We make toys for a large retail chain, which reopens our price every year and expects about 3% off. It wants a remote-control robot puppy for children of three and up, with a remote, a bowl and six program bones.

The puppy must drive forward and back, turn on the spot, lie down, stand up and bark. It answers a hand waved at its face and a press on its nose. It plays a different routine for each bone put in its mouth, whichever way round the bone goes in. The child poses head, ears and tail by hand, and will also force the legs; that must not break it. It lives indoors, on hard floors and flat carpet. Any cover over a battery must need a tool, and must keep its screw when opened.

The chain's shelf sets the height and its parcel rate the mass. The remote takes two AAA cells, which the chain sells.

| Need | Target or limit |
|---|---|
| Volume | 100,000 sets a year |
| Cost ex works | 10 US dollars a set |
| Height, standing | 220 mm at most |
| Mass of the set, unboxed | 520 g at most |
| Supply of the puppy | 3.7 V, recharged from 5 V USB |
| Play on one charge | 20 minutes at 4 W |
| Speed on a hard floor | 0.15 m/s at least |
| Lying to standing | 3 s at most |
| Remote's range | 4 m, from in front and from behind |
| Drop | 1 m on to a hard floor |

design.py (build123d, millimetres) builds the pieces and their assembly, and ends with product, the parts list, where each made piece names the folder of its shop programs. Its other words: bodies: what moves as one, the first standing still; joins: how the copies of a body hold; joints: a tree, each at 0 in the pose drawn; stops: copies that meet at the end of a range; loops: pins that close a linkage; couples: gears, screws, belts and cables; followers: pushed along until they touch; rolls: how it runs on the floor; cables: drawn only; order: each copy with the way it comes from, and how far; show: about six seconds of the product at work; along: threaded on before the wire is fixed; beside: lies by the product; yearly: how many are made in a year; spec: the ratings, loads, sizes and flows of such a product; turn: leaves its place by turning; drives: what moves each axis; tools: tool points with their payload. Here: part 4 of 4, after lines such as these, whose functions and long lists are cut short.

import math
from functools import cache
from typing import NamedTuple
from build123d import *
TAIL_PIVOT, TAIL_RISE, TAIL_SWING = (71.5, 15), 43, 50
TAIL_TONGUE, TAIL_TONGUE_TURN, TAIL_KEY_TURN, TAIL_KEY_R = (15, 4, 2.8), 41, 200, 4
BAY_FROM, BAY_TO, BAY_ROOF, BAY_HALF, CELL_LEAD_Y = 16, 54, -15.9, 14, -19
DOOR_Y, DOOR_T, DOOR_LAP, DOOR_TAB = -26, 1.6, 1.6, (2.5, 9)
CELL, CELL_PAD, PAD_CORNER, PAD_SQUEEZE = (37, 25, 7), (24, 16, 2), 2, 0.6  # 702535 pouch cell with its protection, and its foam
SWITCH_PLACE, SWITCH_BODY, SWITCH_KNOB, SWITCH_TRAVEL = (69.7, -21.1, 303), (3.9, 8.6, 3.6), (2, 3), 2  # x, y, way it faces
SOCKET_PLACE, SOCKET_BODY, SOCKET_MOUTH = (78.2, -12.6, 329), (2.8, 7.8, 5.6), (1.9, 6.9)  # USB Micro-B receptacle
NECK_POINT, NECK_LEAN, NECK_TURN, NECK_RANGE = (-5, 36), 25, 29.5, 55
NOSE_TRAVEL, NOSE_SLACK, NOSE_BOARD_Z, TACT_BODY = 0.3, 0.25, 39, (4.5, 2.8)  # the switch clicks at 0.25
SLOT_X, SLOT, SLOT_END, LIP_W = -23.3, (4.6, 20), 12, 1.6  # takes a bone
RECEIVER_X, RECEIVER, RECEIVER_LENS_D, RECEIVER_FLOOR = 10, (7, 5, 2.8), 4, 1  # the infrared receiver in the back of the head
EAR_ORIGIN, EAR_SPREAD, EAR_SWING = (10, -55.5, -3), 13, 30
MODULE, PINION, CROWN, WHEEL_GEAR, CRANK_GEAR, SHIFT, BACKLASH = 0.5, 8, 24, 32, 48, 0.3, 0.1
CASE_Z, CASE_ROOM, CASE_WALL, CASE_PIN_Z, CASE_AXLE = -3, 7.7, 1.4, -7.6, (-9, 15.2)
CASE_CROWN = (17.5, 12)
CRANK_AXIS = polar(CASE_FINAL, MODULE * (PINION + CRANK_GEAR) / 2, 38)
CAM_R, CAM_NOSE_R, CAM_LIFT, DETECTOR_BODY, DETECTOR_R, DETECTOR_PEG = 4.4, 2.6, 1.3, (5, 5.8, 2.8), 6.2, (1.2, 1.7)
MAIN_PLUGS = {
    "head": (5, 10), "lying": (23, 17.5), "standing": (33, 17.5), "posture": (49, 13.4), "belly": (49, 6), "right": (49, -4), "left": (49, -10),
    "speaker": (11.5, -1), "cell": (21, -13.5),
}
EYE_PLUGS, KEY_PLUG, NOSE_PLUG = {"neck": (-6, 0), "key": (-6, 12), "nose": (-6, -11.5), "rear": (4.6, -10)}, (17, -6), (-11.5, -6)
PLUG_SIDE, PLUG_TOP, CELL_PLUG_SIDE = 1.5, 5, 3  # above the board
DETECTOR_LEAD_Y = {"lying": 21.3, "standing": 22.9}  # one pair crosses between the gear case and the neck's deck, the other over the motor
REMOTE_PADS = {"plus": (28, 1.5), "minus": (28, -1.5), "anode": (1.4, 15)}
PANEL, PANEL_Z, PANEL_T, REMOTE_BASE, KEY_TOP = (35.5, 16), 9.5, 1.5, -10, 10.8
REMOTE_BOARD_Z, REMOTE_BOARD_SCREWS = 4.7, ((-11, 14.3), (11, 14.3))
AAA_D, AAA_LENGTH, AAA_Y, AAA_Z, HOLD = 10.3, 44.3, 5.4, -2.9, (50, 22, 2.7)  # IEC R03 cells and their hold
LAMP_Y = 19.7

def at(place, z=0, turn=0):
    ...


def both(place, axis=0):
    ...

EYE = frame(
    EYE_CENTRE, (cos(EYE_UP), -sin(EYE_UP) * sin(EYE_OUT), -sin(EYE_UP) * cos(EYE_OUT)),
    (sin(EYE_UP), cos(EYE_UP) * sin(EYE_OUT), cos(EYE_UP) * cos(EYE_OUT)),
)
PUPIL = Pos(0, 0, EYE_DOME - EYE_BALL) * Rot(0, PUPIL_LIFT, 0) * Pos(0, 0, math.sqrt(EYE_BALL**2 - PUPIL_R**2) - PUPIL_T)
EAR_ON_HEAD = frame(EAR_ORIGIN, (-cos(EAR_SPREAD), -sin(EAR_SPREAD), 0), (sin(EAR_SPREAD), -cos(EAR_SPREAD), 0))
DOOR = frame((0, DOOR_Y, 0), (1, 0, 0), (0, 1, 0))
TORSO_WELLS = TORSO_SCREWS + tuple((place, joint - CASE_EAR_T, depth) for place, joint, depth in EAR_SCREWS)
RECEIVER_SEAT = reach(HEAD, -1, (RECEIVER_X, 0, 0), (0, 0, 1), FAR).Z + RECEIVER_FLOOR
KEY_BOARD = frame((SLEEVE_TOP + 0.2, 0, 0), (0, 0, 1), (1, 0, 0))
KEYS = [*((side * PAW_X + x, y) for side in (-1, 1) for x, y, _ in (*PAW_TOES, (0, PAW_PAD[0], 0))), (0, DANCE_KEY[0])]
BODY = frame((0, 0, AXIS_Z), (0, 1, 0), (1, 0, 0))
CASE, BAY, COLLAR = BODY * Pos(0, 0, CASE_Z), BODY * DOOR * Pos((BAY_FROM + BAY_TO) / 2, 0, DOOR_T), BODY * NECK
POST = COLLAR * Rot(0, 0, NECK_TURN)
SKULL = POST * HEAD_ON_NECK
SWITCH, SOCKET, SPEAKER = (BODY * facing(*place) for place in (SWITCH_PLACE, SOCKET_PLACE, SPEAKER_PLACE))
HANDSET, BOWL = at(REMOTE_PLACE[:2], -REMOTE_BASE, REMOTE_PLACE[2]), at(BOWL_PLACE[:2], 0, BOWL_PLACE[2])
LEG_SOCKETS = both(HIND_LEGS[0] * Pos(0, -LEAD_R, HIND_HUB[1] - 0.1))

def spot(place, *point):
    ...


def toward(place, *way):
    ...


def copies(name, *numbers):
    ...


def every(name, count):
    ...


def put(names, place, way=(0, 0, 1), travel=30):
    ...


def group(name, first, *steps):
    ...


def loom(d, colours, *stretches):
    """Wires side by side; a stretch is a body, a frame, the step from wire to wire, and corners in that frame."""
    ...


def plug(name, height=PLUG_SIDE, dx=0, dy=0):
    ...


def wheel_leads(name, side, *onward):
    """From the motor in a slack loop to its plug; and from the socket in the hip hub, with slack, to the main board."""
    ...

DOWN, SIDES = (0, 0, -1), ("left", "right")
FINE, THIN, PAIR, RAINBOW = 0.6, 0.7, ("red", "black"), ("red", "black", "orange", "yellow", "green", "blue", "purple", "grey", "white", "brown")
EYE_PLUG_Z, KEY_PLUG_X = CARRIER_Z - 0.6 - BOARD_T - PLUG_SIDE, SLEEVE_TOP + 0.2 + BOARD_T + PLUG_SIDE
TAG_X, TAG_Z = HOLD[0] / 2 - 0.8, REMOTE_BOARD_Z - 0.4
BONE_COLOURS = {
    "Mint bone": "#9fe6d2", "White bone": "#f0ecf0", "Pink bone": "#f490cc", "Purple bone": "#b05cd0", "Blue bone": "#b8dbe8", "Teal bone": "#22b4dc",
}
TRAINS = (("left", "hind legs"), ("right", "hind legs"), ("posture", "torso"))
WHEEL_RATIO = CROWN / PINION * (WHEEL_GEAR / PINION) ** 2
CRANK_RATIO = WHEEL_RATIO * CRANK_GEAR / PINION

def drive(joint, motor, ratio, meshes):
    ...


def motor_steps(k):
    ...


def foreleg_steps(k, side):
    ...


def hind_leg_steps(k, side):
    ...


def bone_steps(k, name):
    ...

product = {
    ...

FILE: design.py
    "couples": [
        {"follows": "posture output", "drive": "crank", "ratio": -CRANK_GEAR / PINION, "between": ["Output pinion-1", "Crank gear-1"]},
        *[couple for k, (train, _), output in zip((1, 2, 3), TRAINS, ("left wheel", "right wheel", "posture output")) for couple in (
            {"follows": f"{train} idler", "drive": output, "ratio": -WHEEL_GEAR / PINION, "between": [f"Idler gear-{k}", f"Final gear-{k}"]},
            {
                "follows": f"{train} crown", "drive": f"{train} idler", "ratio": -WHEEL_GEAR / PINION,
                "between": [f"Crown gear-{k}", f"Idler gear-{k}"],
            },
            {
                "follows": f"{train} rotor", "drive": f"{train} crown", "ratio": (1 if train == "right" else -1) * CROWN / PINION,
                "between": [f"Pinion-{k}", f"Crown gear-{k}"],
            },
        )],
    ],
    "followers": [
        {"joint": f"{name} plunger", "between": [f"Posture plunger-{k}", "Crank gear-1"], "toward": -1} for k, name in ((1, "lying"), (2, "standing"))
    ],
    "drives": [drive("left wheel", 1, WHEEL_RATIO, 3), drive("right wheel", 2, WHEEL_RATIO, 3), drive("crank", 3, CRANK_RATIO, 4)],
    "tools": [{"on": "Mouth insert-1", "at": spot(SKULL, SLOT_X, 0, 45), "payload_kg": 0.005}],
    # Both hind wheels are driven, and it steers by their difference
    "rolls": {
        "along": [0, -1, 0],
        "wheels": [
            ["left wheel", "Tyre-1"], ["right wheel", "Tyre-2"], ["left omni wheel", *every("Roller", 6)],
            ["right omni wheel", *copies("Roller", *range(7, 13))],
        ],
        "driven_by": "left wheel",
    },
    "beside": ["Bowl-1", "Remote bottom-1"],
    # Supply: the protected 3.7 V 0.5 Ah cell feeds VBAT through a 2 A resettable fuse, and is charged at 0.25 A from USB's 5 V.
    # The belly switch lets a MOSFET pass VBAT to VCC (3.7 V, 1.9 A with all motors stalled), which feeds everything else.
    # Left, right and posture motor, 0.5 A at stall: a DRV8837 each, by their own pair; every move is timed, and none is made while charging.
    # Lying and standing switch: two inputs, a pair each. Speaker: the voice chip, one pair. There is no brake, encoder, fan or stop button.
    # Ten wires through the neck: VCC, ground, eye lamps, two infrared emitters, receivers, nose switch and three Hall sensors.
    # The receivers under the nose and in the back of the head share one line; the eyes' emitters are pulsed in turn, to tell left from right.
    # The remote runs on 3 V from two AAA cells, 0.1 A in pulses.
    "cables": [
        *loom(
            0.8, (*PAIR, "white"),
            (
                "torso", BODY, (2, 0, 0), (MAIN_PLUGS["cell"][0], CELL_LEAD_Y, -CELL[1] / 2),
                (MAIN_PLUGS["cell"][0], CELL_LEAD_Y, plug("cell", CELL_PLUG_SIDE)[2]), plug("cell", CELL_PLUG_SIDE),
            ),
        ),
        *loom(
            FINE, PAIR, ("torso", SPEAKER, (1, 0, 0), (0, -9.5, 0), (0, -9.5, -5)), ("torso", BODY, (0, 1, 0), (-1, -11, -18), (6, -11, -21.2)),
            ("torso", BODY, (-1, 0, 0), plug("speaker", 6.9, -0.2, -0.4), plug("speaker", PLUG_TOP)),
        ),
        *loom(
            FINE, PAIR, ("torso", SWITCH, (0.8, 0, 0), (0, 0, -SWITCH_BODY[2] - 2.3), (0, -11, -SWITCH_BODY[2] - 2.4)),
            ("torso", BODY, (-1, 0, 0), (62, -9, -16)), ("torso", BODY, (0, 1, 0), plug("belly", dx=11, dy=-1), plug("belly", dy=-1)),
        ),
        *loom(
            FINE, PAIR, ("torso", SOCKET, (0.8, 0, 0), (0, 0, -SOCKET_BODY[2] - 2.3), (0, -9, -SOCKET_BODY[2] - 2.4)),
            ("torso", BODY, (-1, 0, 0), (65, -8, -16)), ("torso", BODY, (0, 1, 0), plug("belly", dx=14, dy=1), plug("belly", dy=1)),
        ),
        *loom(
            THIN, PAIR, ("torso", BODY, (0, 4, 0), (54.1, CASE_CROWN[1], CASE_Z - 2)),
            ("torso", BODY, (0, 1, 0), plug("posture", dx=5.2), plug("posture")),
        ),
        *[lead for name, way in (("lying", -1), ("standing", 1)) for end in [DETECTOR_R + DETECTOR_BODY[0]] for lead in loom(
            FINE, ("yellow", "black"),
            ("torso", BODY, (0, -way, 0), (CRANK_AXIS[0] + way * end, CRANK_AXIS[1], 7.4)),
            (
                "torso", BODY, (1, 0, 0), *((CRANK_AXIS[0] + way * (end + 2.6), y, 7.4) for y in (CRANK_AXIS[1], DETECTOR_LEAD_Y[name])),
                (MAIN_PLUGS[name][0], DETECTOR_LEAD_Y[name], -8), plug(name, dy=3.8), plug(name),
            ),
        )],
        *wheel_leads("left", 1, ("torso", BODY, (1, 0, 0), (53, -12, 8), (55, -11, -6))),
        *wheel_leads("right", -1, ("torso", BODY, (1, 0, 0), (52, -12.5, -8), (57, -7, -8))),
        *loom(
            FINE, RAINBOW, ("torso", BODY, (0, 1, 0), plug("head")), ("torso", BODY, (0, 0.7, 0), plug("head", dx=-4), (1, 10, -8)),
            ("torso", COLLAR, (-0.7, 0, 0), (0.6, 0, -24), (0, 0, -15)),
            ("head", POST, (-0.5, 0.5, 0), (0, 0, 6)), ("head", SKULL, (0, -0.8, 0), (-28, 0, -6), (-14, 0, EYE_PLUG_Z)),
            ("head", SKULL, (0, -1, 0), (*EYE_PLUGS["neck"], EYE_PLUG_Z)),
        ),
        *loom(
            FINE, RAINBOW[:5],
            ("head", SKULL, (0, 1, 0), (*EYE_PLUGS["key"], EYE_PLUG_Z), (KEY_PLUG_X, 9, EYE_PLUG_Z), (KEY_PLUG_X, -KEY_PLUG[1], KEY_PLUG[0])),
        ),
        *loom(
            FINE, RAINBOW[:3],
            (
                "head", SKULL, (0, 1, 0), (RECEIVER_X - RECEIVER[0] / 2 + 0.3, 0, RECEIVER_SEAT + RECEIVER[2] + 3), (6, 0, -24), (-14, -14, -18),
                (*EYE_PLUGS["rear"], -6), (*EYE_PLUGS["rear"], EYE_PLUG_Z + PLUG_SIDE - PLUG_TOP),
            ),
        ),
        *loom(
            FINE, RAINBOW[:4],
            (
                "head", SKULL, (0, 1, 0), (*EYE_PLUGS["nose"], EYE_PLUG_Z), (NOSE_PLUG[0], -10, EYE_PLUG_Z), (*NOSE_PLUG, 22),
                (*NOSE_PLUG, NOSE_BOARD_Z - PLUG_TOP),
            ),
        ),
        *[
            lead for colour, y, pad in zip(PAIR, (AAA_Y, -AAA_Y), ("plus", "minus"))
            for lead in loom(
                FINE, [colour],
                ("torso", HANDSET, (0, 0, 0), (TAG_X + 1, y, TAG_Z), (REMOTE_PADS[pad][0], y * 0.8, TAG_Z), (*REMOTE_PADS[pad], TAG_Z)),
            )
        ],
        *loom(FINE, ["blue"], ("torso", HANDSET, (0, 0, 0), (-TAG_X, AAA_Y, TAG_Z), (-TAG_X, -AAA_Y, TAG_Z))),
        *loom(
            FINE, PAIR,
            ("torso", HANDSET, (-2 * REMOTE_PADS["anode"][0], 0, 0), (0, LAMP_Y - 3.5, 0.3), (0, REMOTE_PADS["anode"][1], REMOTE_BOARD_Z)),
        ),
    ],
    "order": [
        *foreleg_steps(1, "Left"), *foreleg_steps(2, "Right"), *hind_leg_steps(1, "Left"), *hind_leg_steps(2, "Right"),
        motor_steps(3),
        group("output", "Final gear-3", put("Output axle-1", BODY)),
        *[group(f"posture switch {k}", [f"Posture switch-{k}", f"Posture plunger-{k}"]) for k in (1, 2)],
        # A press shuts each spring in between its two hubs, which a jig clocks
        *[
            group(
                f"{name.lower()} axle", f"Hub-{2 * k - 1}",
                *(put(part, BODY, DOWN, 70) for part in (f"{name} shaft-1", f"{name} rocker-1", f"Clutch spring-{k}", f"Hub-{2 * k}")),
                *(put(f"Leg socket-{n}", place) for n, place in enumerate(LEG_SOCKETS, 1) if name == "Hip"),
            )
            for k, name in enumerate(("Shoulder", "Hip"), 1)
        ],
        # The output pinion is pressed flush with its axle, whose other end stands on an anvil
        group(
            "gearbox", "Gear case-1",
            *(
                put(part, BODY)
                for part in (
                    copies("Gear pin", 5, 6), "@output", "Crown gear-3", "Idler gear-3", "@motor 3", "Gear cover-1", every("Case screw", 3),
                    "@posture switch 1", "@posture switch 2", "Output pinion-1", "Crank gear-1", "Link screw-1", "Hip rod-1",
                )
            ),
            {"put": ["@hip axle"], "path": [[2.2 * v for v in toward(BODY)], [40 * v for v in toward(BODY, 1, 0, 0)]]},
            put("@shoulder axle", BODY, (-1, 0, 0)), put("Shoulder rod-1", BODY), put(copies("Link screw", 2, 3, 4), BODY),
            put("Main board-1", BODY, (0, 1, 0), 45), put(every("Main board screw", 2), BODY, DOWN),
        ),
        *[step for k, side in enumerate(SIDES) for eye in [SKULL * both(EYE, 1)[k]] for step in (
            group(f"{side} eye", f"Iris-{k + 1}", put(f"Pupil-{k + 1}", eye * PUPIL)),
            group(f"{side} ear", f"Inner ear-{k + 1}", put(f"Outer ear-{k + 1}", SKULL * both(EAR_ON_HEAD, 1)[k])),
        )],
        group("nose board", "Nose board-1", put(["Nose switch-1", "Nose plunger-1"], SKULL)),
        group("mouth", "Mouth insert-1", put("Key board-1", SKULL * KEY_BOARD), put(every("Key board screw", 2), SKULL * KEY_BOARD)),
        group("neck", "Neck post-1", put("O ring-1", POST, DOWN), put("Collar-1", POST, DOWN)),
        group(
            "back of head", "Head back-1", put("@left ear", SKULL, travel=60), put("@right ear", SKULL, travel=60), put(every("Ear ring", 2), SKULL),
            put("Rear receiver-1", SKULL, travel=50),
        ),
        group("head", "Face shell-1", *({
            "put": [f"@{side} eye"], "path": [[8 * v for v in toward(SKULL * eye, *DOWN)], [60 * v for v in toward(SKULL, *DOWN)]],
        } for side, eye in zip(SIDES, both(EYE, 1))),
              *(
                  put(part, SKULL, DOWN, 75)
                  for part in (
                      "Nose-1", "@nose board", "@mouth", every("Mouth screw", 2), "Eye carrier-1", every("Carrier screw", 2), "Eye board-1",
                      every("Eye board screw", 2), "@neck", "@back of head", every("Head screw", 4),
                  )
              )),
        # The keypad is moulded on to its pills
        group("keypad", "Keypad-1", put(every("Carbon pill", len(KEYS)), HANDSET, DOWN)),
        group("remote", "Remote bottom-1", put(["Hatch insert-1", *every("Plus contact", 2), *every("Spring contact", 2)], HANDSET, DOWN),
              *(put(part, HANDSET) for part in ("Infrared lamp-1", "Remote board-1", every("Remote board screw", 2), "@keypad", "Remote top-1")),
              *(put(part, HANDSET, DOWN) for part in (every("Remote screw", 2), every("AAA cell", 2))),
              {
                  "put": ["Remote hatch-1"],
                  "turn": {"at": spot(HANDSET, -HOLD[0] / 2 - 1.2, 0, REMOTE_BASE + DOOR_T), "axis": toward(HANDSET, 0, 1, 0), "angle": 15},
                  "path": [[4 * v for v in toward(HANDSET, 1, 0, -0.27)], [0, 0, -30]],
              }, put("Hatch screw-1", HANDSET, DOWN)),
        *[bone_steps(k, name) for k, name in enumerate(BONE_COLOURS)],
        group("bowl", "Bowl-1", *(put(f"@{name}", BOWL, travel=45) for name in BONE_COLOURS)),
        group("door", "Battery door-1", put("Cell pad-1", BAY)),
        group("tail", "Tail root-1", put("Tail-1", BODY * at(TAIL_PIVOT, 0, TAIL_TONGUE_TURN), (1, 0, 0))),
        {"put": ["Left torso-1"]},
        put("@head", BODY, DOWN, 140),
        *[
            put(part, BODY, DOWN, 90)
            for part in ("@gearbox", "Speaker-1", ["Power switch-1", "Power knob-1"], "Charge socket-1", "Door nut-1", "@tail", "Tail ring-1")
        ],
        put("Right torso-1", BODY, DOWN, 90), put(every("Torso screw", len(TORSO_WELLS)), BODY, DOWN, 50),
        # Each hind leg's plug hangs out of its cup by the slack of its lead, and goes in first
        *[put(f"Leg plug-{k}", place) for k, place in enumerate(LEG_SOCKETS, 1)],
        *[put(f"@{leg} {k}", BODY, way) for k, way in ((1, (0, 0, 1)), (2, DOWN)) for leg in ("foreleg", "hind leg")],
        put(copies("Hub screw", 1, 3), BODY), put(copies("Hub screw", 2, 4), BODY, DOWN),
        put("Cell-1", BAY, DOWN),
        {
            "put": ["@door"], "turn": {"at": spot(BODY * DOOR, BAY_FROM - DOOR_LAP, 0, DOOR_T), "axis": toward(BODY * DOOR, 0, 1, 0), "angle": 15},
            "path": [[4 * v for v in toward(BAY, 1, 0, -0.27)], [0, 0, -30]],
        },
        put("Door screw-1", BAY, DOWN), put("@remote", HANDSET, travel=40), put("@bowl", BOWL, travel=50),
    ],
    "show": [
        {"light": True, "seconds": 0.4},
        {"move": {"crank": 180, "neck": -NECK_TURN, "tail": -25}, "seconds": 1.4},
        {"move": {"left wheel": 540, "right wheel": 540, "neck": -60, "left ear": EAR_SWING, "right ear": EAR_SWING, "tail": 0}, "seconds": 1.4},
        {"move": {"left wheel": 0, "right wheel": 0, "neck": 0, "left ear": 0, "right ear": 0, "tail": -TAIL_SWING}, "seconds": 1.4},
        {"move": {"crank": 360, "tail": 0}, "seconds": 1.4},
    ],
    "spec": {"grams": 470, "volts": 3.7, "watts": 4, "run_hours": 0.33, "use": "toy", "drop_mm": 1000},
}
